Hi, we need a new product for our machine builder customers. They make teaching rigs, mapping scanners and small carriers for labs and offices, and they want to buy the moving part ready made: a three-wheel omni-wheel robot base with a flat deck they can build on. I expect about 200 a year. Built cost should be around €1,100, with the tooling paid back in three years.

It carries 20 kg, centred on the deck, at 1.2 m/s in any direction on dry indoor floors. With that load it should reach full speed within a second, turn once on the spot in 1.2 s, climb a 1 in 20 ramp and survive rolling off a 10 mm door sill. It has to turn inside a 480 mm circle. Keep the deck no higher than 125 mm, controls no more than 20 mm above it, floor clearance at least 15 mm and total mass under 8.5 kg.

It runs on its own 24 V battery: two hours on level floor with accessories averaging 1 A. While it drives, customers must be able to draw 3 A at 24 V plus 2 A each at 12 V and 5 V, and they talk to it over CAN or RS232. Our stock 3 A charger has a 16 mm two-pin aviation plug. Their controller board needs M3 fixings at 56 x 54 mm. Their 4 mm cables come out at the deck, and nobody should have to cut a plug off to route one. One control must stop all the drives, even if its wire breaks. A customer should be able to change a wheel without opening the body.

---

**What the wheels have to do**

I start with 7.1 kg for the base, so 27.1 kg loaded, or 266 N. Each of three wheels then stands on 89 N. A 1 in 20 ramp asks 13 N, and I allow 3% of the weight, 8 N, for rolling. Along its worst direction the base can push with only 1.5 times the force of one wheel, because the other two work at an angle and may give only half their force, or the base would turn. So one wheel must give 14 N continuously, and more for starting.

The drop off a 10 mm sill is the hard load. I allow 600 N on one wheel, nearly seven times the standing load. That is an estimate to be tested.

**Wheels outside a six-sided body**

Wheels under the deck would keep the plan smaller, but they bring the floor contacts inward and need arches cut into the body. I put them outside every second face of a hexagon instead. The drives then lie radially, in line, and leave three bays for battery, driver board and power board. The mean wheel plane is 186.75 mm from the centre, and the rollers sweep a circle of about 421 mm.

The wheel is 101.6 mm across. The drive housing under the axle has a radius of 33.3 mm, which leaves 50.8 - 33.3 = 17.5 mm to the floor. A 125 mm wheel would clear more, but would stand as high as the deck is allowed to be.

A single row of nine 18 mm rollers touches the floor for less than half a turn. Two rows, half a pitch apart, close the gaps. At the handover the wheel rests on the 1.5 mm rounds of two rollers and sinks only 0.01 mm. The price is that the contact jumps 19.5 mm along the axle, between 177 and 196.5 mm from the centre, so odometry in turns carries a ripple.

**Drive and bearings**

At 1.2 m/s the wheel turns at 226 rpm. A 24 V, 30 W coreless servo motor with a 24:1 planetary gearhead gives 0.0565 x 24 x 0.8 = 1.08 N m, or 21 N at the tread. The driver's limit of 3.55 A raises that to 2.65 N m and 52 N for two seconds. I buy motor, gearhead and encoder as one unit, the same for all three wheels.

The cheapest mounting puts the wheel on the gearhead's 8 mm shaft. Even with the gearhead's face flush with the hull's, the sill load acts 196.5 - 163 = 33.5 mm out, and that shaft would see 32 x 600 x 33.5 / (π x 8³) = 400 MPa, and the gearhead's bearings the reaction. So each wheel gets its own C45 shaft on two 6902 bearings, 21 mm apart in a turned 6061 block. The outer bearing takes (196.5 - 141) / 21 = 2.64 times the wheel load: 234 N standing and 1.6 kN off the sill, against a static rating of 2.24 kN. At its 12 mm step the shaft has about 100 MPa. The gearhead's shaft floats in a keyed socket, so it passes torque only.

**A nylon wheel that doesn't rely on nylon**

A base has twelve roller carrier halves, so 2,400 a year. Milled aluminium would work, but the cost aim points to injection moulding in PA6-GF30. The inner and outer rows need different holes. Exchangeable core pins give both from one mould for faces and one for backs, so I pay for two moulds instead of four.

Each half holds its rollers' pins in half-round grooves, and nine M2.5 screws close the row. The spokes have a neck of 4.9 mm. If one spoke takes all the peak traction, it bends with 52 x 16 / (7 x 4.9² / 6) = 30 MPa.

Nylon creeps under a screw head. So three brass sleeves are moulded into each back and stand 0.3 mm proud of the nylon where they are clamped. Three M5 screws clamp head, sleeve, sleeve and aluminium hub. At 2.5 kN each and a friction of 0.12 they hold 3 x 2,500 x 0.018 x 0.12 = 16 N m, six times the peak.

The 54 rollers are natural rubber of 80 Shore A, moulded on brass bushes that run on 3 mm steel pins. Ball bearings in 54 rollers would cost too much, so the bushes are greased on assembly.

**Hull and deck**

The hull must hold three 44 H7 seats in line with their axles, carry the deck and fence in the battery. A box of bent sheet needs thick welded pads and the same machining afterwards. Die casting would suit the shape, but its tool has only 600 hulls to pay for it in three years. I choose a sand casting in A356 with 4 mm walls, thickened to about 12 mm behind each wheel. For that process it gets 1° of draft, and fillets of about 3 mm at the feet of its ribs and lugs. Rim, ledge and lugs are milled in one set-up, then the seats on an indexer.

The deck is 3.04 mm 5052 sheet, laser cut, flush in a rebate of the rim and propped at the centre by a cast column. I split off a narrow control panel, so the deck lifts without disturbing the panel's wiring. The cost is a free edge at the seam, 219 mm between screws. With the whole payload at its middle, a strip 100 mm wide would sag about 2.6 mm at 70 MPa: elastic, but loads should stand nearer the column or rim.

Cables leave through rubber grommets that are open at the side, so a plug never has to pass through a hole.

**Power and stopping**

The pack is 24 V, 7.8 Ah. It lies on soft sponge between wall and fence, under an aluminium strap. Its current passes a slow 10 A fuse, then soft-start transistors and a relay in series. A toggle switch carries only their control current; open it or break its lead and both open. The usual mushroom button would stand too high for the 20 mm limit.

Three motors at their rating take 4.35 A. After the controls, about 5.4 A is left for accessories. The requested outlets take 3 A plus some 1.6 A through the converters.

No cable crosses a moving joint. Motor leads are tied to the motor cans, and the encoder cables are screened.

**Assembly and service**

Rows are built first and screwed to their hubs. Each drive is built on its block and pushed into the hull from outside, leads first. The wheel follows, held by a key and one end screw. Then come the boards and their plugs, the battery under its strap, the panel and its plugs, the battery's plug, the fuse and the deck. A wheel comes off by its end screw alone. With the wheel off and the leads unplugged, six collar screws free the drive.

**Check against the brief**

- Payload 20 kg: to be tested. Bearings, shaft and spokes carry it by calculation; how far the rollers' rubber bulges in its pockets needs a trial.
- 1.2 m/s: to be tested. It needs 5,410 rpm at the motor, which suits the light torque of level travel; on a ramp the base will be slower.
- Full speed within a second: to be tested. (78 - 8) / 27.1 = 2.6 m/s² would take about 0.5 s, given grip, but the motors can't hold their peak torque right up to top speed. At the 1.5 m/s² limit set below, it takes at least 1.2 / 1.5 = 0.8 s; the trial must show up to what speed each wheel gives the (27.1 x 1.5 + 8) / 1.5 = 32 N for that.
- Turn in 1.2 s (300°/s, once turning): to be tested along with the speed. 1.2 m/s at the rim gives 350°/s even on the outer rows. Counted from rest, with the wheels held to 1.5 m/s², it takes 360 / 350 + 0.8 / 2 = 1.4 s; if the buyer means that, turning on the spot needs a higher limit.
- Ramp: met, 21 N needed and 32 N available.
- 10 mm sill: to be tested.
- Turning circle: met, 421 of 480 mm.
- Deck: met, 110 of 125 mm. Controls: met, 16 of 20 mm above it at the switch lever.
- Clearance: met, 17.5 mm for the 15 asked.
- Mass: to be checked with the brakes. Adding up the pieces gives nearer 7.6 kg than 7.1, which leaves 8.5 - 7.6 = 0.9 kg for all three.
- Two hours: to be tested. At 2 A for driving and 1 A for accessories, 7.8 Ah lasts 2.6 h. Holding the brakes open may take 7.8 / 2 - 3 = 0.9 A at most, and only 5.4 - 4.6 = 0.8 A if the fuse is to bear the requested outlets with all motors at their rating.
- Outlets, CAN and RS232: the sockets are drawn. The circuits behind them, relay and converters included, aren't in the model yet; they have to be laid out, then tested on the boards.
- Charger plug, M3 pattern, cable routing, wheel change: met, by a 16 mm two-pin socket, four M3 holes at 56 x 54 mm, side-open grommets with 4.4 mm eyes, and one end screw.
- Stop control: missed until the motors have brakes, then to be tested. It cuts the power to all drives, but the base then coasts: 1.2² / (2 x 0.03 x 9.81) = 2.4 m on the flat at 3% rolling resistance, and farther if it rolls more easily. It isn't a certified emergency stop; a builder who needs one must add it.
- Cost of €1,100, tooling paid back in three years: not costed. Prices for pieces, assembly and tooling must be added up, the tooling over 600 bases. Sand casting, two shared moulds, plain bushes and three identical drives serve it.

One weak spot I don't accept; it must go before release. There is no brake, so with the power off the base can roll on a ramp. Each motor needs a brake that closes when the power goes, holds the loaded base on the 1 in 20 ramp and cuts the coasting short. The model doesn't have it yet: its room, weight, current and price still have to be worked out.

The tipping line is only 88 mm from the centre when the inner rows carry. If the base braked at 3.3 m/s², the combined centre of gravity would have to stay below about 260 mm. So the driver must limit speeding up and braking to 1.5 m/s², a setting it doesn't have yet, and the brakes may slow the fully loaded base no harder; that raises the height to 88 / (1.5 / 9.81 + 1 / 20) = 430 mm, even down the ramp. The brakes stop a lighter base harder, so a light, tall load must be tried too.

Two more weak spots stay open. The roller bushes depend on their grease; run dry, they wear until the rubber rubs its pocket, so a wear trial must show when to grease or replace them. All outlets at full rating with all motors working would overload the 10 A fuse; the power board needs a limit on their total current. The base isn't waterproof, which dry indoor floors allow.

design.py (build123d, millimetres) builds the pieces and their assembly, and ends with product, the parts list, where each made piece names the folder of its shop programs. Its other words: bodies: what moves as one, the first standing still; joins: how the copies of a body hold; joints: a tree, each at 0 in the pose drawn; holds_by: the pair that keeps a setting, or hand, or load; couples: gears, screws, belts and cables; rolls: how it runs on the floor; cables: drawn only; order: each copy with the way it comes from, and how far; show: about six seconds of the product at work; along: threaded on before the wire is fixed; carries: the load of its use; yearly: how many are made in a year; spec: the ratings, loads, sizes and flows of such a product; drives: what moves each axis; tools: tool points with their payload; unit: two parts of one bought reducer or screw. Part 1 of 2:

FILE: design.py
"""Three-wheel omni base: a cast hexagonal hull, three servo drives and three double-row omni wheels."""
import math

from build123d import *


UP = (Align.CENTER, Align.CENTER, Align.MIN)
DOWN = (Align.CENTER, Align.CENTER, Align.MAX)

# ---------------------------------------------------------------- layout
WHEEL_R = 50.8
AXLE_Z = WHEEL_R
WHEEL_ANGLES = (180, -60, 60)  # the way each axle points
WHEEL_PHASES = (-13, 17, 8)
DECK_Z = 110
CLEARANCE = 17.5  # under the drive housings
POWER_BAY, BATTERY_BAY, DRIVER_BAY = 0, 120, 240  # the three bays between the drives

# ---------------------------------------------------------------- hull
RIM_AF, RIM_H, RIM_R, RIM_EDGE = 325, 5, 14, 0.3
TUB_AF, TUB_R, DRAFT = 321, 13, 1
BOTTOM_Z, BOTTOM_R = 28, 3
WALL = 4
FLOOR_Z = BOTTOM_Z + WALL
CAST_R = 3  # inside corners of the casting
PLATE_T = 3.04
LEDGE_Z = DECK_Z - PLATE_T
PLATE_AF, PLATE_R, PLATE_GAP = 319, 11, 0.3
HOUSING_R = AXLE_Z - CLEARANCE
HOUSING_FROM, HOUSING_NOSE = 96, 20  # the housing runs under the floor and ends in a cone
BOSS_FACE = 163
PAD_FACE, PAD_W, PAD_RAMP = 151, 60, 18  # the wall is thicker behind each wheel
SEAT_D = 44  # H7
CORNER_SCREW_R, CORNER_BOSS_D = 176, 13
SEAM_X, SEAM_R = 103, 5
SEAM_SCREWS, SEAM_OFFSET, SEAM_EAR = (143.7, 154.5), 29.5, 7.5  # from the centre toward a wheel, and aside from its axle
SEAM_BOSS_D = 10
CENTRE_SCREW_Y = 6
COLUMN_D = 10  # the column under the two centre screws
DECK_THREAD, DECK_DRILL = 10, 13  # depths of the M4 holes
RIB_T, RIB_H, RIB_AT, RIB_L = 4, 6, 70, 180  # floor ribs
LUG_D, LUG_Z, LUG_THREAD, STRAP_THREAD, LUG_DRILL = 10, 40, 7, 7.5, 9  # floor lugs for boards and strap
LEDGE_BREAK, LEDGE_BREAK_L, LEDGE_BREAK_R = 1.2, 14, 2.5  # the ledge's edge is chamfered under each grommet
DRAIN_D, DRAIN_AT = 6.6, 120  # drain holes under the gearheads; they also bolt the casting down for milling
FENCE_L, FENCE_Z, FENCE_EDGE = 116, 78, 1.5  # the rib of the battery's bay rises to a fence, 83.4 from the wall for a pack of 70

# ---------------------------------------------------------------- deck
M3_CLEAR, M4_CLEAR = 3.4, 4.5
GROMMET_D, GROMMET_NOTCH, GROMMET_LIP = 26, 20, 1.5
GROMMET_INSET, GROMMET_DISH, GROMMET_MOUTH, GROMMET_SKIN = 3, 15, 5, 1.2
GROMMET_EYE, GROMMET_EYE_AT, GROMMET_THROAT = 4.4, -3, 2  # a 4 mm cable snaps through the throat, and hangs 1 clear of the hull's ledge
GROMMET_SLIT, GROMMET_SLIT_ANGLE = 0.8, 125  # the skin is slit into flaps, which give for a thicker cable
GROMMET_GROOVE = PLATE_T - 0.3  # the lips pinch the plate
GROMMET_BACK = 4.5  # the lower lip stops short of the hull's ledge
PLATE_GROMMETS = ((60, 60), (120, 60), (-120, -60), (-60, -60))  # face, and distance along it
PANEL_GROMMET = (0, -66)
GROMMETS = (*PLATE_GROMMETS, PANEL_GROMMET)
ACCESSORY_AT, ACCESSORY_PITCH = (16, -108), (56, 54)  # four M3 holes for the development board
SWITCH_AT, FUSE_AT, CHARGE_AT, LAMP_AT = (140, 68), (140, 46), (140, 23), (121, 46)
PANEL_PLAY = 0.2

# ---------------------------------------------------------------- wheel
ROLLERS = 9
ROLLER_D, ROLLER_L, ROLLER_EDGE = 19, 18, 1.5  # the rubber is of 80 Shore A
ROLLER_DISH, DISH_D = 0.4, 12  # each end sinks toward the bush
ROLLER_AT = WHEEL_R - ROLLER_D / 2
GROOVE_AT, GROOVE_R, GROOVE_DEEP = 2.8, 0.5, 0.25
BUSH_D, BUSH_BORE, BUSH_L, BUSH_LEAD_IN = 6, 3.1, 19.2, 0.3  # bore and ends are greased as the pin goes in, with polyglycol grease, which the rubber bears
PIN_D, PIN_L, PIN_PLAY = 3, 24, 0.6
ROWS = (177, 196.5)
CARRIER_D, CARRIER_T, CARRIER_ROOT = 97, 3.5, 1
POCKET_W, POCKET_AT, POCKET_R = 19.6, 31.2, 3.5  # the round corners leave each spoke a neck of 4.9, which bears the peak torque with under 30 MPa
FLARE_AT, FLARE = 43, 22  # beyond the pin the pocket's walls open by this angle: with the payload and the peak torque the bulging tread stays 0.7 off the spoke
RECESS_D, RECESS_DEEP = 50, 1.8
BOLT_PCD, SPARE_HOLE = 36, 4.5
SLEEVE_D, SLEEVE_BORE, SLEEVE_HOLE, SLEEVE_EDGE = 7, 5.3, 7.3, 0.2  # three sleeves are moulded into each row's back, and pass freely through its face
SLEEVE_COLLAR = (8, 3)  # knurled; it locks the sleeve in the nylon both ways
SLEEVE_PROUD = 0.3  # both ends stand out of the nylon by more than it scatters: the screws, at 2.5 N m, clamp metal only, head on sleeve on sleeve on hub
PEG_D, PEG_H, PEG_AT, PEG_PLAY = 3, 1.4, 27.5, 0.15  # three pegs clock each face on its back
SCAR_ROOM, SCAR_POCKET_D, GATE_ANGLE = 0.6, 4, 30  # the halves close over their gates' scars: the face's is on a peg, the back's on the pegs' circle
SPOKE_SCREW_R, SPOKE_HOLE, SPOKE_HEAD, SPOKE_SINK = 40, 2.7, 5.3, 0.8
NUT_AF, NUT_H = 5, 2
SPACER_D, SPACER_H, SPACER_WALL = 48, (ROWS[1] - ROWS[0]) / 2 - SLEEVE_PROUD, 2.2  # the boss between the rows
CARRIER_BORE, MOULD_DRAFT = 24, 1
HUB_FROM, HUB_TO = 168, ROWS[1] + CARRIER_T
SLEEVE_OUT = CARRIER_T - RECESS_DEEP + SLEEVE_PROUD  # beyond the face on which the halves meet
SLEEVE_L = SLEEVE_OUT + SPACER_H + SLEEVE_PROUD
HUB_FLANGE_D, HUB_SEAT = 47, ROWS[0] - SLEEVE_OUT
HUB_D, HUB_WELL, HUB_FLOOR, HUB_BORE = 23.85, 17, 186, 12
LEAD_IN = 0.5

# ---------------------------------------------------------------- drive; distances run from the hull's centre along the axle
COLLAR_D, COLLAR_T = 59, 4
COLLAR_FACE = BOSS_FACE + COLLAR_T
COLLAR_PCD, COLLAR_SCREWS, COLLAR_SINK = 50.5, 6, 6.9
SUNK_HEAD = 6.72  # ISO 10642 M3
COLLAR_THREAD, COLLAR_DRILL = 10, 14
BLOCK_FROM, BLOCK_D, LIP_D = 133, 43.96, 25
BEARING_BORE, BEARING_D, BEARING_W, BEARING_SPLIT = 15, 28, 7, 19.2  # 6902, 2.24 kN static
BEARINGS = (137.5, 158.5)  # the outer one takes 2.64 times the wheel's load: 1.6 kN off a 10 mm sill with the payload
CLIP_T, CLIP_GROOVE, CLIP_SLOT = 1.2, 29.4, 1.3  # DIN 472 for a bore of 28
SHIM_D, SHIM_T, SHIM_ROOM = 27.7, 0.46, 0.5  # it keeps the circlip's lugs off the turning inner ring
CLIP_FACE = BEARINGS[0] - SHIM_ROOM
SHAFT_FROM, SHAFT_TO, SHAFT_SHOULDER = 137, 185.5, 17.5
JOURNAL_D, SHAFT_END_D = 15.005, 11.98  # k5 and f6
SOCKET_D, SOCKET_DEEP, SOCKET_KEYWAY, END_THREAD = 8.03, 15, 12, 12  # the gearhead's shaft floats in its socket by more than the bearings' play
RELIEF_D, RELIEF_W = 10.4, 2  # the blind keyway runs out into this groove
HUB_KEY, HUB_KEY_AT = (4, 10, 2.5, 1.8), 177  # DIN 6885: width, length, depth in shaft and hub
GEAR_KEY, GEAR_KEY_AT = (2, 10, 1.2, 1), 143.5  # DIN 6885
GEAR_D, GEAR_L, GEAR_PILOT_H = 42, 38, 2  # its pilot of 28 centres in the bearings' own bore
GEAR_PCD, GEAR_THREAD, GEAR_CLEAR = 35, 7, 3.6
GEAR_SHAFT_D, GEAR_SHAFT_L = 7.97, 17
GEAR_RATIO, GEAR_EFFICIENCY = 24, 0.8
MOTOR_TORQUE, MOTOR_AMPS, BRIDGE_AMPS = 0.0565, 1.45, 3.55  # N m at the rated current; the bridges' limit
MOTOR_D, MOTOR_L, MOTOR_SHAFT = 32, 57, 5
MOTOR_TAG, MOTOR_TAG_AT, MOTOR_TAG_H = 4, 4, 19  # the two lead tags
ENCODER_D, ENCODER_L, ENCODER_OUTLET = 28, 16, 15  # its cable folds flat to pass the drive's seat
TIE_AT, TIE_W, TIE_T, TIE_HEAD = 51, 2.5, 1, (3.6, 5, 4.7)  # a tie holds each motor's leads to its can
HEAVY, MEDIUM, LIGHT, SCREENED = 2.2, 1.8, 1.3, 4  # leads of 1.5, 0.75 and 0.25 mm2, and four screened cores of 0.08 mm2
TIED_H = math.sqrt(((MOTOR_D + MEDIUM) / 2) ** 2 - MOTOR_TAG**2)
MOTOR_FACE = BLOCK_FROM - GEAR_L
ENCODER_FACE = MOTOR_FACE - MOTOR_L

# ---------------------------------------------------------------- battery
BATTERY, BATTERY_AT, BATTERY_R = (70, 132, 57), 114, 9  # 7 x 3 cells 18650
BATTERY_LEADS, BATTERY_LEAD_Z, BATTERY_LEAD_L = (-47, -43), 47, 4
FOAM, FOAM_SQUEEZE = (60, 20, 10), 3.2  # two strips of soft EPDM sponge, 50 kPa at this squeeze: 120 N; thick enough to take up the cast floor's error
FOAM_Y, FOAM_CORNER = 45, 5
BATTERY_Z = FLOOR_Z + FOAM[2] - FOAM_SQUEEZE
CUSHION, CUSHION_Y, STRAP_CUSHION_Y = (36, 50, 8), 28, 39  # eight of the same sponge line wall, fence and strap: the pack touches no metal, and each takes up 1 of the casting's error
STRAP_ROOM, LEG_ROOM = CUSHION[2] - 1.5, CUSHION[2] - 1  # over the pack, and at its ends
STRAP_W, STRAP_T, STRAP_R, STRAP_SPAN, STRAP_END, STRAP_SCREW = 44, 1.9, 2, BATTERY[1] + 2 * LEG_ROOM, 98, 88
STRAP_CORNER, STRAP_HOLE = 5, 5
STRAP_H = BATTERY_Z + BATTERY[2] + STRAP_ROOM - LUG_Z

# ---------------------------------------------------------------- boards
BOARD_T, BOARD_R, BOARD_HOLE, STANDOFF_H = 1.6, 3, 3.2, 6
BOARD_Z = LUG_Z + STANDOFF_H
POWER_BOARD, POWER_HOLES, POWER_AT = (80, 106), (72, 98), 95
DRIVER_BOARD, DRIVER_HOLES, DRIVER_AT = (120, 80), (110, 70), 105
FIT_PITCH, FIT_ROWS, FIT_H, FIT_PLUG_H, FIT_DRILL = 4.2, 5.5, 12.8, 9.6, 1.4  # Molex Mini-Fit
XH_PITCH, XH_H, XH_PLUG_H, XH_DRILL = 2.5, 7, 9.8, 0.95  # JST XH
PLUG_GRIP = 0.05  # XH and XT plugs hold by friction
XT_PITCH, XT_BODY, XT_PLUG_H, XT_DRILL = {"xt60": 7.2, "xt30": 5}, {"xt60": (15.5, 8.1, 16), "xt30": (10.2, 5.2, 9.5)}, {"xt60": 8, "xt30": 6}, {"xt60": 4.5, "xt30": 1.8}  # Amass XT
XT_WALL = 0.8
POWER_ROW, BUS_ROW, BUS_PITCH, MOTOR_ROW, ENCODER_ROW = -45.5, 48.5, (25, 7.5), 32, -34
# Sockets: series, ways, x and y on the board, turn. Each job on the power board has a housing of its own, so that no plug fits another's socket.
POWER_SOCKETS = {
    "battery": ("xt60", 2, 22, POWER_ROW, 180), "fuse": ("xt30", 2, 6, POWER_ROW, 180), "driver": ("fit", 4, -16, POWER_ROW, 0),
    "charger": ("fit", 2, 35, -34, 0), "switch": ("xh", 3, 32, -22, 0), "lamp": ("xh", 2, 33, -14, 0), "user": ("fit", 6, 32, 33, 90),
    **{f"bus {4 * column + row + 1}": ("xh", 8, (column - 0.5) * BUS_PITCH[0], BUS_ROW - row * BUS_PITCH[1], 0) for column in range(2) for row in range(4)}}
DRIVER_SOCKETS = {
    "supply": ("fit", 4, 0, MOTOR_ROW, 180),
    **{f"motor {n}": ("fit", 2, x, MOTOR_ROW, 180) for n, x in ((1, -42), (2, 42), (3, -21), (4, 21))},
    **{f"encoder {n}": ("xh", 6, x, ENCODER_ROW, 0) for n, x in ((1, -40), (2, 20), (3, -20), (4, 0))},
    "link": ("xh", 5, 40, ENCODER_ROW, 0)}
SPARE = {"user", "motor 4", "encoder 4", *(f"bus {n}" for n in range(1, 9) if n != 5)}

# ---------------------------------------------------------------- panel parts
SWITCH_D, SWITCH_BUSH, SWITCH_CASE, SWITCH_PIVOT, SWITCH_LEVER, SWITCH_TILT = 6, 9, (13.2, 12.2, 9.7), 6.9, 11, 12.5
SWITCH_WASHER, FUSE_WASHER = (12, 0.5), (16, 1)
SWITCH_TAGS, SWITCH_TAG_L = (4.7, 4.8), 4.2
SWITCH_KEYWAY, FUSE_FLAT = (0.45, 0.96), 5.4  # a key and a flat in the panel keep switch and fuse holder from turning
FUSE_THREAD, FUSE_FLANGE, FUSE_CAP, FUSE_DEEP = 12, (15, 4), (12, 7), 23
FUSE_SIZE, FUSE_TAGS = (5.2, 20), ((5, -28), (5.8, -19))  # 5 x 20 cartridge; reach and height of the two tags
CHARGE_D, CHARGE_FLANGE, CHARGE_H, CHARGE_DEEP, CHARGE_PINS, CHARGE_CUPS = 16, (19, 2), 6.5, 9, 7.6, 13  # GX16
LAMP_D, LAMP_HEAD, LAMP_LENS, LAMP_DEEP, LAMP_LEADS = 8, (11, 2.5), 5, 18, (3.2, 21)


def polar(angle, out, aside=0):
    """A place in plan: so far out toward that angle, and so far to its left."""
    c, s = math.cos(math.radians(angle)), math.sin(math.radians(angle))
    return (out * c - aside * s, out * s + aside * c)


def grid(pitch, at=(0, 0)):
    return [(at[0] + i * pitch[0] / 2, at[1] + j * pitch[1] / 2) for i in (-1, 1) for j in (-1, 1)]


AXLES = [Rot(0, 0, a) * Pos(0, 0, AXLE_Z) * Rot(0, 90, 0) for a in WHEEL_ANGLES]  # z runs outward, x down
POWER_PLACE = Rot(0, 0, POWER_BAY) * Pos(POWER_AT, 0, BOARD_Z) * Rot(0, 0, 180)
DRIVER_PLACE = Rot(0, 0, DRIVER_BAY) * Pos(DRIVER_AT, 0, BOARD_Z) * Rot(0, 0, 90)
BATTERY_PLACE = Rot(0, 0, BATTERY_BAY) * Pos(BATTERY_AT, 0, 0)
BOARD_LUGS = [tuple((place * Pos(*p)).position)[:2] for place, holes in ((POWER_PLACE, POWER_HOLES), (DRIVER_PLACE, DRIVER_HOLES)) for p in grid(holes)]
STRAP_LUGS = [polar(BATTERY_BAY, BATTERY_AT, side * STRAP_SCREW) for side in (-1, 1)]
CORNER_SCREWS = [polar(30 + 60 * k, CORNER_SCREW_R) for k in range(6)]
PLATE_SEAM_SCREWS, PANEL_SEAM_SCREWS = ([polar(60 * side, out, -side * SEAM_OFFSET) for side in (-1, 1)] for out in SEAM_SCREWS)
CENTRE_SCREWS = [(0, -CENTRE_SCREW_Y), (0, CENTRE_SCREW_Y)]
PLATE_SCREWS = [p for p in CORNER_SCREWS if p[0] < SEAM_X] + PLATE_SEAM_SCREWS + CENTRE_SCREWS
PANEL_SCREWS = [p for p in CORNER_SCREWS if p[0] > SEAM_X] + PANEL_SEAM_SCREWS
DRAINS = [polar(angle, DRAIN_AT) for angle in WHEEL_ANGLES]
COLLAR_HOLES = [polar(30 + 360 / COLLAR_SCREWS * k, COLLAR_PCD / 2) for k in range(COLLAR_SCREWS)]
GEAR_HOLES = [polar(45 + 90 * k, GEAR_PCD / 2) for k in range(4)]
WHEEL_BOLTS, SPARE_HOLES = ([polar(start + 120 * k, BOLT_PCD / 2) for k in range(3)] for start in (0, 60))  # in line with spokes, and with rollers
GROMMET_AT = PLATE_AF / 2 - GROMMET_INSET
LEDGE_BREAKS = [Rot(0, 0, face) * Pos(TUB_AF / 2 - WALL + LEDGE_BREAK - LEDGE_BREAK_R, along) for face, along in GROMMETS]


def hexagon(across, corner):
    with BuildSketch() as outline:
        RegularPolygon(across / 2, 6, major_radius=False, rotation=30)
        fillet(outline.vertices(), corner)
    return outline.sketch


def turned(*points):
    """A half section (radius, height) to revolve about z."""
    with BuildSketch(Plane.XZ) as section:
        with BuildLine():
            Polyline(*points, close=True)
        make_face()
    return section.sketch


def drilled(d, depth, core=None, core_depth=None):
    """A blind hole down from z = 0. With a core: a thread of that depth, and the tap drill's hole under it."""
    core, core_depth = core or d, core_depth or depth
    step = [(d / 2, -depth), (core / 2, -depth)] if core < d else []
    with BuildPart() as hole:
        revolve(turned((0, 0), (d / 2, 0), *step, (core / 2, -core_depth), (0, -core_depth - 0.3 * core)), Axis.Z)
    return hole.part


# ================================================================ hull
def drive_housing(radius, nose, to):
    """The round housing about an axle, outside or inside."""
    with BuildPart() as housing:
        revolve(turned((0, nose), (radius - HOUSING_NOSE * 0.6, nose), (radius, nose + HOUSING_NOSE), (radius, to), (0, to)), Axis.Z)
        fillet(housing.edges().filter_by(GeomType.CIRCLE).sort_by(Axis.Z)[1], 4 * CAST_R)
    return housing.part


def hull_tub():
    with BuildPart() as tub:
        extrude(hexagon(TUB_AF, TUB_R), DECK_Z - RIM_H - BOTTOM_Z, taper=DRAFT)
        fillet(tub.edges().group_by(Axis.Z)[-1], BOTTOM_R)
    return Pos(0, 0, DECK_Z - RIM_H) * Rot(180, 0, 0) * tub.part


def hull_mouth(grow):
    """The opening under the deck, with the screw bosses and the pads behind the wheels."""
    with BuildSketch() as mouth:
        add(hexagon(TUB_AF - 2 * WALL, TUB_R - WALL))
        with Locations(*CORNER_SCREWS):
            Circle(CORNER_BOSS_D / 2, mode=Mode.SUBTRACT)
        for angle in WHEEL_ANGLES:
            with Locations(Rot(0, 0, angle) * Pos(PAD_FACE, 0)):
                Polygon((0, -PAD_W / 2), (2 * WALL, -PAD_W / 2 - PAD_RAMP), (2 * WALL, PAD_W / 2 + PAD_RAMP), (0, PAD_W / 2), align=None, mode=Mode.SUBTRACT)
        for side in (-1, 1):
            with Locations(Rot(0, 0, 60 * side) * Pos(SEAM_SCREWS[1], -side * SEAM_OFFSET)):
                SlotCenterToCenter(2 * (SEAM_SCREWS[1] - SEAM_SCREWS[0]), SEAM_BOSS_D, mode=Mode.SUBTRACT)
        fillet([v for v in mouth.vertices() if is_corner(mouth.sketch, v)], CAST_R + 2)
        if grow:
            offset(amount=grow)
    return mouth.sketch


def is_corner(sketch, vertex):
    ways = [e % (0 if (e @ 0 - vertex.center()).length < 1e-4 else 1) for e in sketch.edges() if e.distance_to(vertex) < 1e-4]
    return ways[0].cross(ways[1]).length > 0.02


def hull_room(stock=0):
    """All that is hollow in the casting; stock raises the faces that are machined."""
    top = DECK_Z + stock
    mouth = Pos(0, 0, top) * hull_mouth((top - LEDGE_Z) * math.tan(math.radians(DRAFT)))
    with BuildPart() as troughs:  # under the gearheads
        for axle in AXLES:
            add(axle * drive_housing(HOUSING_R - WALL, HOUSING_FROM - HOUSING_NOSE + WALL, BOSS_FACE))
        split(bisect_by=Plane.XY.offset(AXLE_Z - WALL), keep=Keep.BOTTOM)
        extrude(mouth, CLEARANCE - top, taper=DRAFT, mode=Mode.INTERSECT)
    with BuildPart() as room:
        extrude(mouth, FLOOR_Z - top, taper=DRAFT)
        fillet(room.edges().group_by(Axis.Z)[0], CAST_R)
        add(floor_features(stock), mode=Mode.SUBTRACT)
        add(troughs.part)
    return room.part


def standing(plan, top, root, edge=0):
    """A rib or lug with that plan at its top: it has draft, a fillet where it meets the floor, and may have a round top edge."""
    with BuildPart() as feature:
        with Locations((0, 0, FLOOR_Z)):
            Cylinder(RIM_AF, 1, align=DOWN)
        extrude(Pos(0, 0, top) * plan, FLOOR_Z - top, taper=-DRAFT)
        fillet([e for e in feature.edges().filter_by_position(Axis.Z, FLOOR_Z - 0.1, FLOOR_Z + 0.1) if e.length < RIM_AF], root)
        if edge:
            fillet(feature.edges().group_by(Axis.Z)[-1], edge)
    return feature.part


def floor_features(stock):
    """Column, ribs, lugs and the battery's fence."""
    lean = 2 * math.tan(math.radians(DRAFT))
    with BuildSketch() as column:
        SlotCenterToCenter(2 * CENTRE_SCREW_Y, COLUMN_D - (PLATE_T + stock) * lean, rotation=90)
    with BuildSketch() as ribs:
        for bay in (POWER_BAY, BATTERY_BAY, DRIVER_BAY):
            with Locations(Rot(0, 0, bay) * Pos(RIB_AT, 0)):
                SlotOverall(RIB_L, RIB_T, rotation=90)
                Rectangle(RIB_AT, RIB_T, align=(Align.MAX, Align.CENTER))
        fillet([v for v in ribs.vertices() if is_corner(ribs.sketch, v)], CAST_R)
    with BuildSketch() as fence:
        with Locations(Rot(0, 0, BATTERY_BAY) * Pos(RIB_AT, 0)):
            SlotOverall(FENCE_L, RIB_T, rotation=90)
    with BuildSketch() as lugs:
        with Locations(*BOARD_LUGS, *STRAP_LUGS):
            Circle((LUG_D - stock * lean) / 2)
    with BuildPart() as floor:
        add(standing(column.sketch, DECK_Z + stock, CAST_R + 1))
        add(standing(ribs.sketch, FLOOR_Z + RIB_H, CAST_R - 0.5))
        add(standing(fence.sketch, FENCE_Z, CAST_R, FENCE_EDGE))
        add(standing(lugs.sketch, LUG_Z + stock, CAST_R))
    return floor.part


def make_hull():
    with BuildPart() as hull:
        add(hull_tub())
        extrude(Pos(0, 0, DECK_Z) * hexagon(RIM_AF, RIM_R), -RIM_H)
        chamfer(hull.edges().group_by(Axis.Z)[-1], RIM_EDGE)
        for axle in AXLES:
            add(axle * drive_housing(HOUSING_R, HOUSING_FROM - HOUSING_NOSE, BOSS_FACE))
        add(hull_room(), mode=Mode.SUBTRACT)
        extrude(Pos(0, 0, DECK_Z) * hexagon(PLATE_AF + 2 * PLATE_GAP, PLATE_R + PLATE_GAP), -PLATE_T, mode=Mode.SUBTRACT)  # rebate
        with BuildSketch(Plane.XY.offset(LEDGE_Z)):
            with Locations(*LEDGE_BREAKS):
                SlotCenterToCenter(LEDGE_BREAK_L, 2 * LEDGE_BREAK_R, rotation=90)
        extrude(amount=-1.5 * LEDGE_BREAK, taper=45, mode=Mode.SUBTRACT)
        for axle in AXLES:
            with Locations(axle * Pos(0, 0, BOSS_FACE)):
                Cylinder(SEAT_D / 2, BOSS_FACE - PAD_FACE + WALL, align=DOWN, mode=Mode.SUBTRACT)
                Cone(SEAT_D / 2, SEAT_D / 2 + LEAD_IN, LEAD_IN, align=DOWN, mode=Mode.SUBTRACT)
                with Locations(*COLLAR_HOLES):
                    add(drilled(3, COLLAR_THREAD, 2.5, COLLAR_DRILL), mode=Mode.SUBTRACT)
        with Locations(*[(x, y, LEDGE_Z) for x, y in PLATE_SCREWS + PANEL_SCREWS]):
            add(drilled(4, DECK_THREAD, 3.3, DECK_DRILL), mode=Mode.SUBTRACT)
        with Locations(*DRAINS):
            Cylinder(DRAIN_D / 2, FLOOR_Z, align=UP, mode=Mode.SUBTRACT)
        with Locations(*[(x, y, LUG_Z) for x, y in BOARD_LUGS]):
            add(drilled(3, LUG_THREAD, 2.5, LUG_DRILL), mode=Mode.SUBTRACT)
        with Locations(*[(x, y, LUG_Z) for x, y in STRAP_LUGS]):
            add(drilled(4, STRAP_THREAD, 3.3, LUG_DRILL), mode=Mode.SUBTRACT)
    return hull.part


# ================================================================ deck
def panel_side(gap):
    """The plan on the panel's side of the seam, which bends between the two screws at each end."""
    level = sum(SEAM_SCREWS) / 2 - gap
    knee = (SEAM_X - gap, (level - (SEAM_X - gap) / 2) / math.sin(math.radians(60)))
    half = [knee, polar(60, level, SEAM_EAR - SEAM_OFFSET + gap), polar(60, RIM_AF, SEAM_EAR - SEAM_OFFSET + gap)]
    with BuildSketch() as side:
        with BuildLine():
            Polyline(*[(x, -y) for x, y in half[::-1]], *half, (RIM_AF, 0), close=True)
        make_face()
        bends = side.vertices().sort_by_distance((0, 0, 0))
        fillet(bends[:2], SEAM_R - gap)
        fillet(bends[2:4], SEAM_R + gap)
    return side.sketch


def grommet_notch():
    with BuildSketch() as notch:
        Circle(GROMMET_NOTCH / 2)
        Rectangle(GROMMET_NOTCH, GROMMET_NOTCH, align=(Align.MIN, Align.CENTER))
    return notch.sketch


def grommet_place(face, along):
    return Rot(0, 0, face) * Pos(GROMMET_AT, along)


def make_deck_plate():
    with BuildPart() as plate:
        with BuildSketch():
            add(hexagon(PLATE_AF, PLATE_R))
            add(panel_side(PLATE_GAP / 2), mode=Mode.SUBTRACT)
            for where in PLATE_GROMMETS:
                add(grommet_place(*where) * grommet_notch(), mode=Mode.SUBTRACT)
            with Locations(*PLATE_SCREWS):
                Circle(M4_CLEAR / 2, mode=Mode.SUBTRACT)
            with Locations(*grid(ACCESSORY_PITCH, ACCESSORY_AT)):
                Circle(3 / 2, mode=Mode.SUBTRACT)  # M3
        extrude(amount=PLATE_T)
    return plate.part


def make_control_panel():
    with BuildPart() as panel:
        with BuildSketch():
            add(hexagon(PLATE_AF, PLATE_R))
            add(panel_side(-PLATE_GAP / 2), mode=Mode.INTERSECT)
            add(grommet_place(*PANEL_GROMMET) * grommet_notch(), mode=Mode.SUBTRACT)
            with Locations(*PANEL_SCREWS):
                Circle(M4_CLEAR / 2, mode=Mode.SUBTRACT)
            for at, d in ((SWITCH_AT, SWITCH_D), (FUSE_AT, FUSE_THREAD), (CHARGE_AT, CHARGE_D), (LAMP_AT, LAMP_D)):
                with Locations(at):
                    Circle((d + PANEL_PLAY) / 2, mode=Mode.SUBTRACT)
            with Locations((SWITCH_AT[0] + (SWITCH_D + PANEL_PLAY) / 2 - SWITCH_KEYWAY[0], SWITCH_AT[1])):
                Rectangle(SWITCH_D, SWITCH_KEYWAY[1] - PANEL_PLAY, align=(Align.MIN, Align.CENTER))
            with Locations((FUSE_AT[0] + FUSE_FLAT + PANEL_PLAY / 2, FUSE_AT[1])):
                Rectangle(FUSE_FLAT, FUSE_THREAD, align=(Align.MIN, Align.CENTER))
        extrude(amount=PLATE_T)
    return panel.part


def make_grommet():
    """Half round, with a thin, slit skin. A cable is pressed in from the side, and the eye holds it over the inside of the hull."""
    with BuildPart() as grommet:
        with Locations((0, 0, -GROMMET_LIP)):
            Cylinder(GROMMET_D / 2, PLATE_T + 2 * GROMMET_LIP, align=UP)
        fillet(grommet.edges().filter_by(GeomType.CIRCLE), GROMMET_LIP - 0.5)
        with BuildSketch():
            Circle(GROMMET_D)
            add(grommet_notch(), mode=Mode.SUBTRACT)
        extrude(amount=GROMMET_GROOVE, mode=Mode.SUBTRACT)
        with Locations((0, 0, PLATE_T + GROMMET_LIP)):
            Cone(GROMMET_DISH / 2 - 1, GROMMET_DISH / 2, 1, align=DOWN, mode=Mode.SUBTRACT)
        with Locations((0, 0, -GROMMET_LIP)):
            Cone(GROMMET_DISH / 2, GROMMET_DISH / 2 - 1, PLATE_T + 2 * GROMMET_LIP - 1 - GROMMET_SKIN, align=UP, mode=Mode.SUBTRACT)
        with BuildSketch():
            with PolarLocations(GROMMET_DISH / 4 - 0.6, 2, GROMMET_SLIT_ANGLE, 360 - 2 * GROMMET_SLIT_ANGLE, endpoint=True):
                SlotOverall(GROMMET_DISH / 2 - 1.2, GROMMET_SLIT)
            with Locations((GROMMET_EYE_AT, 0)):
                Circle(GROMMET_EYE / 2)
                Rectangle(GROMMET_DISH, GROMMET_THROAT, align=(Align.MIN, Align.CENTER))
            with Locations((GROMMET_INSET, 0)):
                Circle(GROMMET_MOUTH / 2)
        extrude(amount=GROMMET_D, both=True, mode=Mode.SUBTRACT)
        with Locations((GROMMET_INSET - GROMMET_BACK, 0, 0)):
            Box(GROMMET_D, 2 * GROMMET_D, 2 * GROMMET_LIP, align=(Align.MIN, Align.CENTER, Align.MAX), mode=Mode.SUBTRACT)
        split(bisect_by=Plane.YZ.offset(GROMMET_INSET), keep=Keep.BOTTOM)
    return grommet.part


# ================================================================ wheel
def roller_pocket():
    """The room for one roller, in plan: the bush bears on the straight part of each wall."""
    side, reach = POCKET_W / 2, Vector(polar(FLARE, ROLLER_D / 2))
    half = [Vector(POCKET_AT, side), Vector(FLARE_AT, side), Vector(FLARE_AT, side) + reach]
    with BuildSketch() as pocket:
        Polygon(*[(p.X, -p.Y) for p in half], *half[::-1], align=None)
        fillet(pocket.vertices().group_by(Axis.X)[0], POCKET_R)
    return pocket.sketch


def carrier_disc():
    """What both halves of a roller carrier share; they meet at z = 0."""
    lean = math.tan(math.radians(MOULD_DRAFT))
    with BuildPart() as disc:
        Cone(CARRIER_D / 2, CARRIER_D / 2 - CARRIER_T * lean, CARRIER_T, align=UP)
        chamfer(disc.edges().group_by(Axis.Z)[-1], 0.4)
        with BuildSketch():
            with PolarLocations(0, ROLLERS, start_angle=180 / ROLLERS):
                add(roller_pocket())
        extrude(amount=CARRIER_T, taper=-MOULD_DRAFT, mode=Mode.SUBTRACT)
        with PolarLocations(ROLLER_AT, ROLLERS, start_angle=180 / ROLLERS):
            Cylinder(PIN_D / 2, PIN_L + PIN_PLAY, rotation=(90, 0, 0), mode=Mode.SUBTRACT)
        with PolarLocations(SPOKE_SCREW_R, ROLLERS):
            Cone(SPOKE_HOLE / 2, SPOKE_HOLE / 2 + CARRIER_T * lean, CARRIER_T, align=UP, mode=Mode.SUBTRACT)
    return disc.part


def carrier_holes(height, *sets):
    """The bore, and sets of three holes, each given by its diameter and places."""
    grow = height * math.tan(math.radians(0.75 * MOULD_DRAFT))
    with BuildPart() as holes:
        Cone(CARRIER_BORE / 2, CARRIER_BORE / 2 + grow, height, align=UP)
        for d, places in sets:
            with Locations(*places):
                Cone(d / 2, d / 2 + grow, height, align=UP)
    return holes.part


def peg_holes():
    deep, r = PEG_H + SCAR_ROOM, (PEG_D + PEG_PLAY) / 2
    with BuildPart() as holes:
        with PolarLocations(PEG_AT, 3):
            Cone(r, r - deep * math.tan(math.radians(MOULD_DRAFT)), deep, align=UP)
    return holes.part


def scar_pockets():
    """One of them takes the scar of the back's gate, in each of the three positions that the pegs allow."""
    with BuildPart() as pockets:
        with PolarLocations(PEG_AT, 3, start_angle=-GATE_ANGLE):
            Cone(SCAR_POCKET_D / 2, (SCAR_POCKET_D - SCAR_ROOM) / 2, SCAR_ROOM, align=UP)
    return pockets.part


def carrier_face(bolts, spares):
    with BuildPart() as face:
        add(carrier_disc())
        with Locations((0, 0, CARRIER_T)):
            Cone(RECESS_D / 2 - 0.8, RECESS_D / 2, RECESS_DEEP, align=DOWN, mode=Mode.SUBTRACT)
        fillet(face.edges().filter_by(GeomType.CIRCLE).filter_by(lambda e: abs(e.radius - RECESS_D / 2) < 1).sort_by(Axis.Z)[0], CARRIER_ROOT)
        with Locations((0, 0, CARRIER_T)), PolarLocations(SPOKE_SCREW_R, ROLLERS):
            Cone(SPOKE_HEAD / 2 - 0.05, SPOKE_HEAD / 2, SPOKE_SINK, align=DOWN, mode=Mode.SUBTRACT)
        add(carrier_holes(CARRIER_T, (SLEEVE_HOLE, bolts), (SPARE_HOLE, spares)), mode=Mode.SUBTRACT)
        add(scar_pockets(), mode=Mode.SUBTRACT)
        with PolarLocations(PEG_AT, 3):
            Cone(PEG_D / 2 - PEG_H * math.tan(math.radians(MOULD_DRAFT)), PEG_D / 2, PEG_H, align=DOWN)
        chamfer(face.edges().group_by(Axis.Z)[0], 0.3)
    return face.part


def make_carrier_face():
    return carrier_face(WHEEL_BOLTS, SPARE_HOLES)


def make_inner_face():
    """The screws pass its other three holes only, so the rows go together half a pitch apart and no other way."""
    return carrier_face(SPARE_HOLES, WHEEL_BOLTS)


def spacer_pockets():
    """They keep the wall of the boss between the rows even."""
    deep = SPACER_H - SPACER_WALL
    inner, outer, boss, lean = CARRIER_BORE / 2 + SPACER_WALL, SPACER_D / 2 - SPACER_WALL, SLEEVE_COLLAR[0] / 2 + SPACER_WALL, deep * math.tan(math.radians(MOULD_DRAFT))
    with BuildPart() as pockets:
        revolve(turned((inner + lean, SPACER_WALL), (outer - lean, SPACER_WALL), (outer, SPACER_H), (inner, SPACER_H)), Axis.Z)
        with Locations((0, 0, SPACER_WALL)), PolarLocations(BOLT_PCD / 2, 6):
            Cone(boss + lean, boss, deep, align=UP, mode=Mode.SUBTRACT)
        fillet([e for e in pockets.edges() if e.bounding_box().size.Z > deep / 2], 1)
    return pockets.part


def sleeve_places(bolts):
    return [Pos(*p, -SLEEVE_OUT) for p in bolts]


def carrier_back(bolts, spares):
    """Moulded round its three sleeves, which carry the row and drive it without play."""
    with BuildPart() as back:
        add(carrier_disc())
        Cone(SPACER_D / 2 + 0.2, SPACER_D / 2, SPACER_H, align=UP)
        fillet(back.edges().filter_by(GeomType.CIRCLE).filter_by(lambda e: abs(e.radius - SPACER_D / 2) < 1).sort_by(Axis.Z)[0], CARRIER_ROOT)
        add(spacer_pockets(), mode=Mode.SUBTRACT)
        with BuildSketch(Plane.XY.offset(CARRIER_T - NUT_H)):
            with PolarLocations(SPOKE_SCREW_R, ROLLERS):
                RegularPolygon(NUT_AF / 2 + 0.05, 6, major_radius=False)
        extrude(amount=NUT_H, taper=-MOULD_DRAFT, mode=Mode.SUBTRACT)
        add(carrier_holes(SPACER_H, (SLEEVE_D, spares)), mode=Mode.SUBTRACT)
        add(peg_holes(), mode=Mode.SUBTRACT)
        with Locations(*sleeve_places(bolts)):
            add(sleeve_outside(), mode=Mode.SUBTRACT)
    return back.part


def make_carrier_back():
    return carrier_back(WHEEL_BOLTS, SPARE_HOLES)


def make_inner_back():
    return carrier_back(SPARE_HOLES, WHEEL_BOLTS)


def make_roller():
    """A barrel whose flank lies on the wheel's circle."""
    with BuildPart() as roller:
        with BuildSketch(Plane.XZ) as section:
            with Locations((-ROLLER_AT, 0)):
                Circle(WHEEL_R)
            with Locations((BUSH_D / 2, 0)):
                Rectangle(ROLLER_D, ROLLER_L, align=(Align.MIN, Align.CENTER), mode=Mode.INTERSECT)
            fillet([v for v in section.vertices() if v.X > BUSH_D and abs(v.Y) > GROOVE_AT], ROLLER_EDGE)
            crest = math.sqrt(WHEEL_R**2 - GROOVE_AT**2) - ROLLER_AT + GROOVE_R - GROOVE_DEEP
            with Locations((crest, -GROOVE_AT), (crest, GROOVE_AT)):
                Circle(GROOVE_R, mode=Mode.SUBTRACT)
        revolve(axis=Axis.Z)
        with Locations((0, 0, ROLLER_L / 2), Rot(180, 0, 0) * Pos(0, 0, ROLLER_L / 2)):
            Cone(BUSH_D / 2, DISH_D / 2, ROLLER_DISH, align=DOWN, mode=Mode.SUBTRACT)
    return roller.part


def make_roller_bush():
    with BuildPart() as bush:
        Cylinder(BUSH_D / 2, BUSH_L)
        Hole(BUSH_BORE / 2)
        chamfer(bush.edges().group_by(Axis.Z)[-1].sort_by(SortBy.RADIUS)[0], BUSH_LEAD_IN)
    return bush.part


def sleeve_outside():
    with BuildPart() as outside:
        Cylinder(SLEEVE_D / 2, SLEEVE_L, align=UP)
        chamfer(outside.edges().filter_by(GeomType.CIRCLE), SLEEVE_EDGE)
        with Locations((0, 0, SLEEVE_L / 2)):
            Cylinder(SLEEVE_COLLAR[0] / 2, SLEEVE_COLLAR[1])
    return outside.part


def make_wheel_sleeve():
    with BuildPart() as sleeve:
        add(sleeve_outside())
        Hole(SLEEVE_BORE / 2)
    return sleeve.part


def make_hub():
    seat, floor, top, c = HUB_SEAT - HUB_FROM, HUB_FLOOR - HUB_FROM, HUB_TO - HUB_FROM, LEAD_IN
    bore, well, spigot, flange = HUB_BORE / 2, HUB_WELL / 2, HUB_D / 2, HUB_FLANGE_D / 2
    with BuildPart() as hub:
        revolve(turned((bore + c, 0), (flange - c, 0), (flange, c), (flange, seat - c), (flange - c, seat), (spigot, seat), (spigot, top - c),
                       (spigot - c, top), (well + c, top), (well, top - c), (well, floor), (bore, floor), (bore, c)), Axis.Z)
        Box(bore + HUB_KEY[3], HUB_KEY[0], floor, align=(Align.MIN, Align.CENTER, Align.MIN), mode=Mode.SUBTRACT)  # keyway
        with Locations(*WHEEL_BOLTS):
            Cylinder(5 / 2, seat, align=UP, mode=Mode.SUBTRACT)  # M5
    return hub.part


# ================================================================ drive
def make_bearing_block():
    boss, top, c = BOSS_FACE - BLOCK_FROM, COLLAR_FACE - BLOCK_FROM, LEAD_IN
    lip, groove = BEARINGS[1] + BEARING_W - BLOCK_FROM, CLIP_FACE - BLOCK_FROM
    body, collar, seat = BLOCK_D / 2, COLLAR_D / 2, BEARING_D / 2
    with BuildPart() as block:
        revolve(turned((seat + c, 0), (body - c, 0), (body, c), (body, boss), (collar, boss), (collar, top - c), (collar - c, top),
                       (LIP_D / 2, top), (LIP_D / 2, lip), (seat, lip), (seat, groove), (CLIP_GROOVE / 2, groove), (CLIP_GROOVE / 2, groove - CLIP_SLOT),
                       (seat, groove - CLIP_SLOT), (seat, c)), Axis.Z)
        with Locations((0, 0, top)):
            with Locations(*COLLAR_HOLES):
                CounterSinkHole(M3_CLEAR / 2, COLLAR_SINK / 2, COLLAR_T, 90)
            with Locations(*GEAR_HOLES):
                CounterSinkHole(GEAR_CLEAR / 2, COLLAR_SINK / 2, top, 90)
    return block.part


def make_bearing_shim():
    with BuildPart() as shim:
        Cylinder(SHIM_D / 2, SHIM_T, align=UP)
        Hole(LIP_D / 2)
    return shim.part


def make_wheel_shaft():
    """Runs in the two bearings; the gearhead's shaft is keyed into its inner end."""
    low, high, step, top = (r - SHAFT_FROM for r in (BEARINGS[0] + BEARING_W, BEARINGS[1], HUB_FROM, SHAFT_TO))
    journal, shoulder, end, c = JOURNAL_D / 2, SHAFT_SHOULDER / 2, SHAFT_END_D / 2, LEAD_IN
    with BuildPart() as shaft:
        revolve(turned((SOCKET_D / 2 + c, 0), (journal - c, 0), (journal, c), (journal, low), (shoulder, low), (shoulder, high), (journal, high),
                       (journal, step - 0.3), (journal - 0.3, step), (end, step), (end, top - c), (end - c, top), (0, top), (0, c), (SOCKET_D / 2, c)), Axis.Z)
        add(Rot(180, 0, 0) * drilled(SOCKET_D, SOCKET_DEEP), mode=Mode.SUBTRACT)
        with Locations((0, 0, top)):
            add(drilled(5, END_THREAD, 4.2, END_THREAD + 3), mode=Mode.SUBTRACT)
        Box(SOCKET_D / 2 + GEAR_KEY[3], GEAR_KEY[0], SOCKET_KEYWAY, align=(Align.MIN, Align.CENTER, Align.MIN), mode=Mode.SUBTRACT)
        with Locations((0, 0, SOCKET_KEYWAY)):
            Cylinder(RELIEF_D / 2, RELIEF_W, align=UP, mode=Mode.SUBTRACT)
        with BuildSketch(Plane.YZ.offset(HUB_BORE / 2 - HUB_KEY[2])):
            with Locations((0, HUB_KEY_AT - SHAFT_FROM)):
                SlotOverall(HUB_KEY[1], HUB_KEY[0], rotation=90)
        extrude(amount=HUB_KEY[0], mode=Mode.SUBTRACT)
    return shaft.part


def make_gearhead_case():
    with BuildPart() as case:
        Cylinder(GEAR_D / 2, GEAR_L, align=DOWN)
        Cylinder(BEARING_D / 2 - 0.02, GEAR_PILOT_H, align=UP)
        chamfer(case.edges().group_by(Axis.Z)[0] + case.edges().group_by(Axis.Z)[-1], LEAD_IN)
        with Locations((0, 0, -10)):
            Cylinder(17, GEAR_L - 14, align=DOWN, mode=Mode.SUBTRACT)  # inside the ring gear
        Hole(GEAR_SHAFT_D / 2 + 0.04)
        with Locations(*GEAR_HOLES):
            Cylinder(3 / 2, GEAR_THREAD, align=DOWN, mode=Mode.SUBTRACT)
    return case.part


def make_gearhead_carrier():
    """Both planet stages as one drum, with the output shaft."""
    with BuildPart() as carrier:
        with Locations((0, 0, -10.1)):
            Cylinder(16.5, GEAR_L - 14.2, align=DOWN)
            Cylinder(GEAR_SHAFT_D / 2, GEAR_SHAFT_L + 10.1, align=UP)
        chamfer(carrier.edges().group_by(Axis.Z)[-1], LEAD_IN)
        with Locations((0, 0, -GEAR_L)):
            Cylinder(4.8, 14, align=UP, mode=Mode.SUBTRACT)
        with BuildSketch(Plane.YZ.offset(SOCKET_D / 2 - GEAR_KEY[2])):
            with Locations((0, GEAR_KEY_AT - BLOCK_FROM)):
                SlotOverall(GEAR_KEY[1], GEAR_KEY[0], rotation=90)
        extrude(amount=GEAR_KEY[0], mode=Mode.SUBTRACT)
    return carrier.part


def make_gearhead_sun():
    with BuildPart() as sun:
        with Locations((0, 0, 4.5)):
            Cylinder(4.5, 8, align=UP)
        Hole(MOTOR_SHAFT / 2)
    return sun.part


def make_motor_stator():
    """Steel can, end caps, the fixed magnet inside the winding, and two tags."""
    with BuildPart() as stator:
        Cylinder(MOTOR_D / 2, MOTOR_L, align=DOWN)
        chamfer(stator.edges().filter_by(GeomType.CIRCLE), LEAD_IN)
        revolve(turned((10.5, -5), (14, -5), (14, 8 - MOTOR_L), (0, 8 - MOTOR_L), (0, 12 - MOTOR_L), (10.5, 12 - MOTOR_L)), Axis.Z, mode=Mode.SUBTRACT)
        Hole(MOTOR_SHAFT / 2 + 0.04)
        with Locations(*[(-MOTOR_TAG_H, side * MOTOR_TAG, MOTOR_TAG_AT - MOTOR_L) for side in (-1, 1)]):
            Box(5, 2.8, 2, align=(Align.MIN, Align.CENTER, Align.CENTER))
    return stator.part


def make_motor_rotor():
    """Ironless cup winding on its shaft."""
    with BuildPart() as rotor:
        shaft, disc = MOTOR_SHAFT / 2, 8.1 - MOTOR_L
        revolve(turned((0, 12.5), (shaft, 12.5), (shaft, disc + 3.8), (11, disc + 3.8), (11, -6), (13.5, -6), (13.5, disc), (shaft, disc),
                       (shaft, -MOTOR_L - 10), (0, -MOTOR_L - 10)), Axis.Z)
    return rotor.part


def make_encoder_body():
    with BuildPart() as body:
        Cylinder(ENCODER_D / 2, ENCODER_L, align=DOWN)
        fillet(body.edges().group_by(Axis.Z)[0], 2)
        with Locations((0, 0, -ENCODER_L / 2)):
            Cylinder(3.5, ENCODER_OUTLET, rotation=(0, -90, 0), align=UP)
        with Locations((0, 0, -2)):
            Cylinder(ENCODER_D / 2 - 2, ENCODER_L - 4, align=DOWN, mode=Mode.SUBTRACT)
        Cylinder(MOTOR_SHAFT / 2 + 0.5, 2, align=DOWN, mode=Mode.SUBTRACT)
    return body.part


def make_encoder_disc():
    with BuildPart() as disc:
        revolve(turned((MOTOR_SHAFT / 2, -4), (4.5, -4), (4.5, -8), (11, -8), (11, -8.8), (MOTOR_SHAFT / 2, -8.8)), Axis.Z)
    return disc.part

# ================================================================ battery
def make_battery():
    with BuildPart() as pack:
        Box(*BATTERY, align=UP)
        fillet(pack.edges().filter_by(Axis.X), BATTERY_R)
        fillet(pack.faces().filter_by(Axis.X).edges(), 2)
        with Locations(*[(-BATTERY[0] / 2, y, BATTERY_LEAD_Z) for y in BATTERY_LEADS]):
            Cylinder(1.6, BATTERY_LEAD_L, rotation=(0, -90, 0), align=UP)
    return pack.part


def sponge(long, wide, thick):
    with BuildPart() as pad:
        with BuildSketch():
            RectangleRounded(long, wide, FOAM_CORNER)
        extrude(amount=thick)
    return pad.part


def make_battery_pad():
    return sponge(*FOAM)


def make_battery_cushion():
    return sponge(*CUSHION)


def make_battery_strap():
    leg, foot, top = STRAP_SPAN / 2 + STRAP_T / 2, STRAP_T / 2, STRAP_H + STRAP_T / 2
    with BuildPart() as strap:
        with BuildSketch(Plane.YZ):
            with BuildLine() as middle:
                FilletPolyline((-STRAP_END, foot), (-leg, foot), (-leg, top), (leg, top), (leg, foot), (STRAP_END, foot), radius=STRAP_R + STRAP_T / 2)
                offset(amount=STRAP_T / 2)
            make_face()
        extrude(amount=STRAP_W / 2, both=True)
        with BuildSketch():
            RectangleRounded(STRAP_W, 2 * STRAP_END, STRAP_CORNER)
            with Locations((0, -STRAP_SCREW), (0, STRAP_SCREW)):
                Circle(STRAP_HOLE / 2, mode=Mode.SUBTRACT)
        extrude(amount=2 * STRAP_H, mode=Mode.INTERSECT)
    return strap.part


# ================================================================ boards, sockets and plugs
def contacts(series, ways):
    """Where the pins stand, in the order of their numbers."""
    if series != "fit":
        return [((k - (ways - 1) / 2) * XT_PITCH.get(series, XH_PITCH), 0) for k in range(ways)]
    return [((k - (ways / 2 - 1) / 2) * FIT_PITCH, row * FIT_ROWS / 2) for row in (1, -1) for k in range(ways // 2)]


def socket_place(socket):
    return Pos(socket[2], socket[3], BOARD_T) * Rot(0, 0, socket[4])


def board(size, holes, sockets):
    with BuildPart() as bare:
        with BuildSketch():
            RectangleRounded(*size, BOARD_R)
            with Locations(*grid(holes)):
                Circle(BOARD_HOLE / 2, mode=Mode.SUBTRACT)
            for series, ways, x, y, turn in sockets.values():
                with Locations(Pos(x, y) * Rot(0, 0, turn)), Locations(*contacts(series, ways)):
                    Circle({"xh": XH_DRILL, "fit": FIT_DRILL, **XT_DRILL}[series] / 2, mode=Mode.SUBTRACT)
        extrude(amount=BOARD_T)
    return bare.part


def make_power_board():
    return board(POWER_BOARD, POWER_HOLES, POWER_SOCKETS)


def make_driver_board():
    return board(DRIVER_BOARD, DRIVER_HOLES, DRIVER_SOCKETS)


def make_power_socket(ways):
    """Mini-Fit header; the ramp on one side keys the plug and takes its latch."""
    with BuildPart() as socket:
        Box(ways / 2 * FIT_PITCH + 1.2, 9.6, FIT_H, align=UP)
        with BuildSketch(Plane.YZ):
            Polygon((-4.8, 9), (-4.8, 12), (-5.6, 9.4), (-5.6, 9), align=None)
        extrude(amount=1.7, both=True)
        with Locations(*contacts("fit", ways)):
            Cylinder(FIT_DRILL / 2 - 0.1, 3.5, align=DOWN)
            with Locations((0, 0, FIT_H)):
                Box(3.7, 3.5, 10, align=DOWN, mode=Mode.SUBTRACT)
    return socket.part


def make_power_plug(ways):
    with BuildPart() as plug:
        with Locations((0, 0, FIT_H)):
            Box(ways / 2 * FIT_PITCH + 1.2, 9.6, FIT_PLUG_H, align=UP)
            with Locations(*contacts("fit", ways)):
                Box(3.6, 3.4, 9.5, align=DOWN)
        with BuildSketch(Plane.YZ):
            Polygon((-4.8, 21), (-6.7, 21), (-6.7, 7), (-5.7, 7), (-5, 8.5), (-5, 8.95), (-5.7, 8.95), (-5.7, 19), (-4.8, 19), align=None)
        extrude(amount=1.7, both=True)
    return plug.part


def make_signal_socket(ways):
    """JST XH header; a slot in one wall keys the plug."""
    with BuildPart() as socket:
        with Locations((0, -0.5, 0)):
            Box((ways + 1) * XH_PITCH - 0.1, 5.75, XH_H, align=UP)
        with Locations((0, -0.5, 2)):
            Box(ways * XH_PITCH + 0.7, 4.1, XH_H, align=UP, mode=Mode.SUBTRACT)
        with Locations((0, 2, 3)):
            Box(2, 2, XH_H, align=UP, mode=Mode.SUBTRACT)
        with Locations(*contacts("xh", ways)):
            Cylinder(XH_DRILL / 2 - 0.1, 3.4, align=DOWN)
    return socket.part


def make_signal_plug(ways):
    with BuildPart() as plug:
        with Locations((0, -0.5, 2)):
            Box(ways * XH_PITCH + 0.7 + PLUG_GRIP, 4.1 + PLUG_GRIP, XH_PLUG_H - 2, align=UP)
        with Locations((0, -0.5, XH_PLUG_H)):
            Box((ways + 1) * XH_PITCH - 0.1, 4.1 + PLUG_GRIP, 1, align=DOWN)
        with Locations((0, 1.8, 3.2)):
            Box(1.8, 0.8, XH_PLUG_H - 3.2, align=UP)
    return plug.part


def xt_outline(series, inset=0):
    """Two cut corners at pin 1 key the plug."""
    long, wide = (v - 2 * inset for v in XT_BODY[series][:2])
    with BuildSketch() as outline:
        Rectangle(long, wide)
        chamfer(outline.vertices().group_by(Axis.X)[0], 0.3 * wide)
    return outline.sketch


def make_xt_socket(series):
    high = XT_BODY[series][2]
    with BuildPart() as socket:
        extrude(xt_outline(series), high)
        extrude(Pos(0, 0, high) * xt_outline(series, XT_WALL), -high / 2, mode=Mode.SUBTRACT)
        with Locations(*contacts(series, 2)):
            Cylinder(XT_DRILL[series] / 2 - 0.1, 3.5, align=DOWN)
    return socket.part


def make_xt_plug(series):
    high = XT_BODY[series][2]
    with BuildPart() as plug:
        extrude(Pos(0, 0, high) * xt_outline(series, XT_WALL - PLUG_GRIP / 2), LEAD_IN - high / 2)
        chamfer(plug.edges().group_by(Axis.Z)[0], 0.3)
        extrude(Pos(0, 0, high) * xt_outline(series), XT_PLUG_H[series])
    return plug.part


# ================================================================ panel parts
def make_switch_body():
    with BuildPart() as body:
        Box(*SWITCH_CASE, align=DOWN)
        Cylinder(SWITCH_D / 2, SWITCH_BUSH, align=UP)
        chamfer(body.edges().group_by(Axis.Z)[-1], 0.4)
        with Locations((SWITCH_D / 2 - SWITCH_KEYWAY[0], 0, 0)):
            Box(*SWITCH_KEYWAY, SWITCH_BUSH, align=(Align.MIN, Align.CENTER, Align.MIN), mode=Mode.SUBTRACT)
        with Locations((0, 0, SWITCH_PIVOT - 2.25)):
            Cylinder(2.2, SWITCH_BUSH, align=UP, mode=Mode.SUBTRACT)
        with Locations((0, 0, -SWITCH_CASE[2])), GridLocations(*SWITCH_TAGS, 3, 2):
            Box(0.8, 2, SWITCH_TAG_L, align=DOWN)
    return body.part


def make_switch_lever():
    with BuildPart() as lever:
        Sphere(2.15)
        Cone(1, 1.5, SWITCH_LEVER, align=UP)
        with Locations((0, 0, SWITCH_LEVER)):
            Sphere(1.52)
    return lever.part


def make_fuse_holder():
    with BuildPart() as holder:
        Cylinder(FUSE_FLANGE[0] / 2, FUSE_FLANGE[1], align=UP)
        chamfer(holder.edges().group_by(Axis.Z)[-1], 0.8)
        Cylinder(FUSE_THREAD / 2, 11, align=DOWN)
        with Locations((FUSE_FLAT, 0, 0)):
            Box(FUSE_FLAT, FUSE_THREAD, FUSE_DEEP, align=(Align.MIN, Align.CENTER, Align.MAX), mode=Mode.SUBTRACT)
        Cylinder(4.5, FUSE_DEEP, align=DOWN)
        with Locations((0, 0, FUSE_FLANGE[1])):
            Cylinder(4.5, 7, align=DOWN, mode=Mode.SUBTRACT)  # M9 x 1 for the cap
        Cylinder(FUSE_SIZE[0] / 2 + 0.1, FUSE_SIZE[1], align=DOWN, mode=Mode.SUBTRACT)
        with Locations((0, 0, -FUSE_DEEP)):
            Box(0.8, 3, -FUSE_TAGS[0][1] - FUSE_DEEP + 1.5, align=DOWN)
        with Locations((0, 0, FUSE_TAGS[0][1])):
            Box(0.8, FUSE_TAGS[0][0], 3, align=(Align.CENTER, Align.MIN, Align.CENTER))
        with Locations((0, 4, FUSE_TAGS[1][1])):
            Box(0.8, FUSE_TAGS[1][0] - 4, 3, align=(Align.CENTER, Align.MIN, Align.CENTER))
    return holder.part


def make_fuse_cap():
    with BuildPart() as cap:
        Cylinder(FUSE_CAP[0] / 2, FUSE_CAP[1], align=UP)
        fillet(cap.edges().group_by(Axis.Z)[-1], 1)
        with Locations((0, 0, 1)), PolarLocations(FUSE_CAP[0] / 2 + 0.2, 16):
            Cylinder(0.6, FUSE_CAP[1], align=UP, mode=Mode.SUBTRACT)
        Cylinder(4.5, FUSE_FLANGE[1], align=DOWN)
    return cap.part


def make_fuse():
    with BuildPart() as fuse:
        r, long = FUSE_SIZE[0] / 2, FUSE_SIZE[1]
        revolve(turned((0, 0), (r, 0), (r, 5), (r - 0.2, 5), (r - 0.2, long - 5), (r, long - 5), (r, long), (0, long)), Axis.Z)
    return fuse.part


def make_charge_socket():
    with BuildPart() as shell:
        with Locations((0, 0, -CHARGE_DEEP)):
            Cylinder(CHARGE_D / 2, CHARGE_DEEP + CHARGE_H, align=UP)
        chamfer(shell.edges().filter_by(GeomType.CIRCLE), 0.4)
        Cylinder(CHARGE_FLANGE[0] / 2, CHARGE_FLANGE[1], align=UP)
        chamfer(shell.edges().filter_by(GeomType.CIRCLE).group_by(SortBy.RADIUS)[-1].sort_by(Axis.Z)[-1], CHARGE_FLANGE[1] / 2)
        Hole(6.6)
        with Locations((-6.4, 0, 0)):
            Box(1.4, 2, CHARGE_H, align=UP)  # key
    return shell.part


def make_charge_insert():
    with BuildPart() as insert:
        Cylinder(6.6, CHARGE_DEEP, align=DOWN)
        with Locations((0, -CHARGE_PINS / 2), (0, CHARGE_PINS / 2)):
            Hole(1)
    return insert.part


def make_charge_pin():
    with BuildPart() as pin:
        with Locations((0, 0, -CHARGE_CUPS)):
            Cylinder(1, CHARGE_CUPS + CHARGE_H - 1.5, align=UP)
        chamfer(pin.edges().group_by(Axis.Z)[-1], 0.4)
    return pin.part


def make_lamp():
    with BuildPart() as lamp:
        Cylinder(LAMP_HEAD[0] / 2, 1, align=UP)
        with Locations((0, 0, 1)):
            Cone(LAMP_HEAD[0] / 2, LAMP_LENS / 2 + 1, LAMP_HEAD[1] - 1, align=UP)
        Cylinder(LAMP_D / 2, LAMP_DEEP, align=DOWN)
        Cylinder(LAMP_LENS / 2, LAMP_HEAD[1], align=UP, mode=Mode.SUBTRACT)
        with Locations((0, -LAMP_LEADS[0] / 2), (0, LAMP_LEADS[0] / 2)):
            Cylinder(0.65, LAMP_LEADS[1], align=DOWN)
    return lamp.part


def make_lamp_lens():
    with BuildPart() as lens:
        Cylinder(LAMP_LENS / 2, LAMP_HEAD[1] + 1, align=UP)
        fillet(lens.edges().group_by(Axis.Z)[-1], 1)
    return lens.part


# ================================================================ standard parts
def shank(d, length):
    with BuildPart() as stem:
        Cylinder(d / 2, length, align=DOWN)
        chamfer(stem.edges().group_by(Axis.Z)[0], 0.12 * d)
    return stem.part


def make_cap_screw(d, length):
    """ISO 4762."""
    head, key = {4: (7, 3), 5: (8.5, 4)}[d]
    with BuildPart() as screw:
        Cylinder(head / 2, d, align=UP)
        chamfer(screw.edges().group_by(Axis.Z)[-1], 0.1 * d)
        add(shank(d, length))
        with BuildSketch(Plane.XY.offset(d)):
            RegularPolygon(key / 2, 6, major_radius=False)
        extrude(amount=-0.55 * d, mode=Mode.SUBTRACT)
    return screw.part
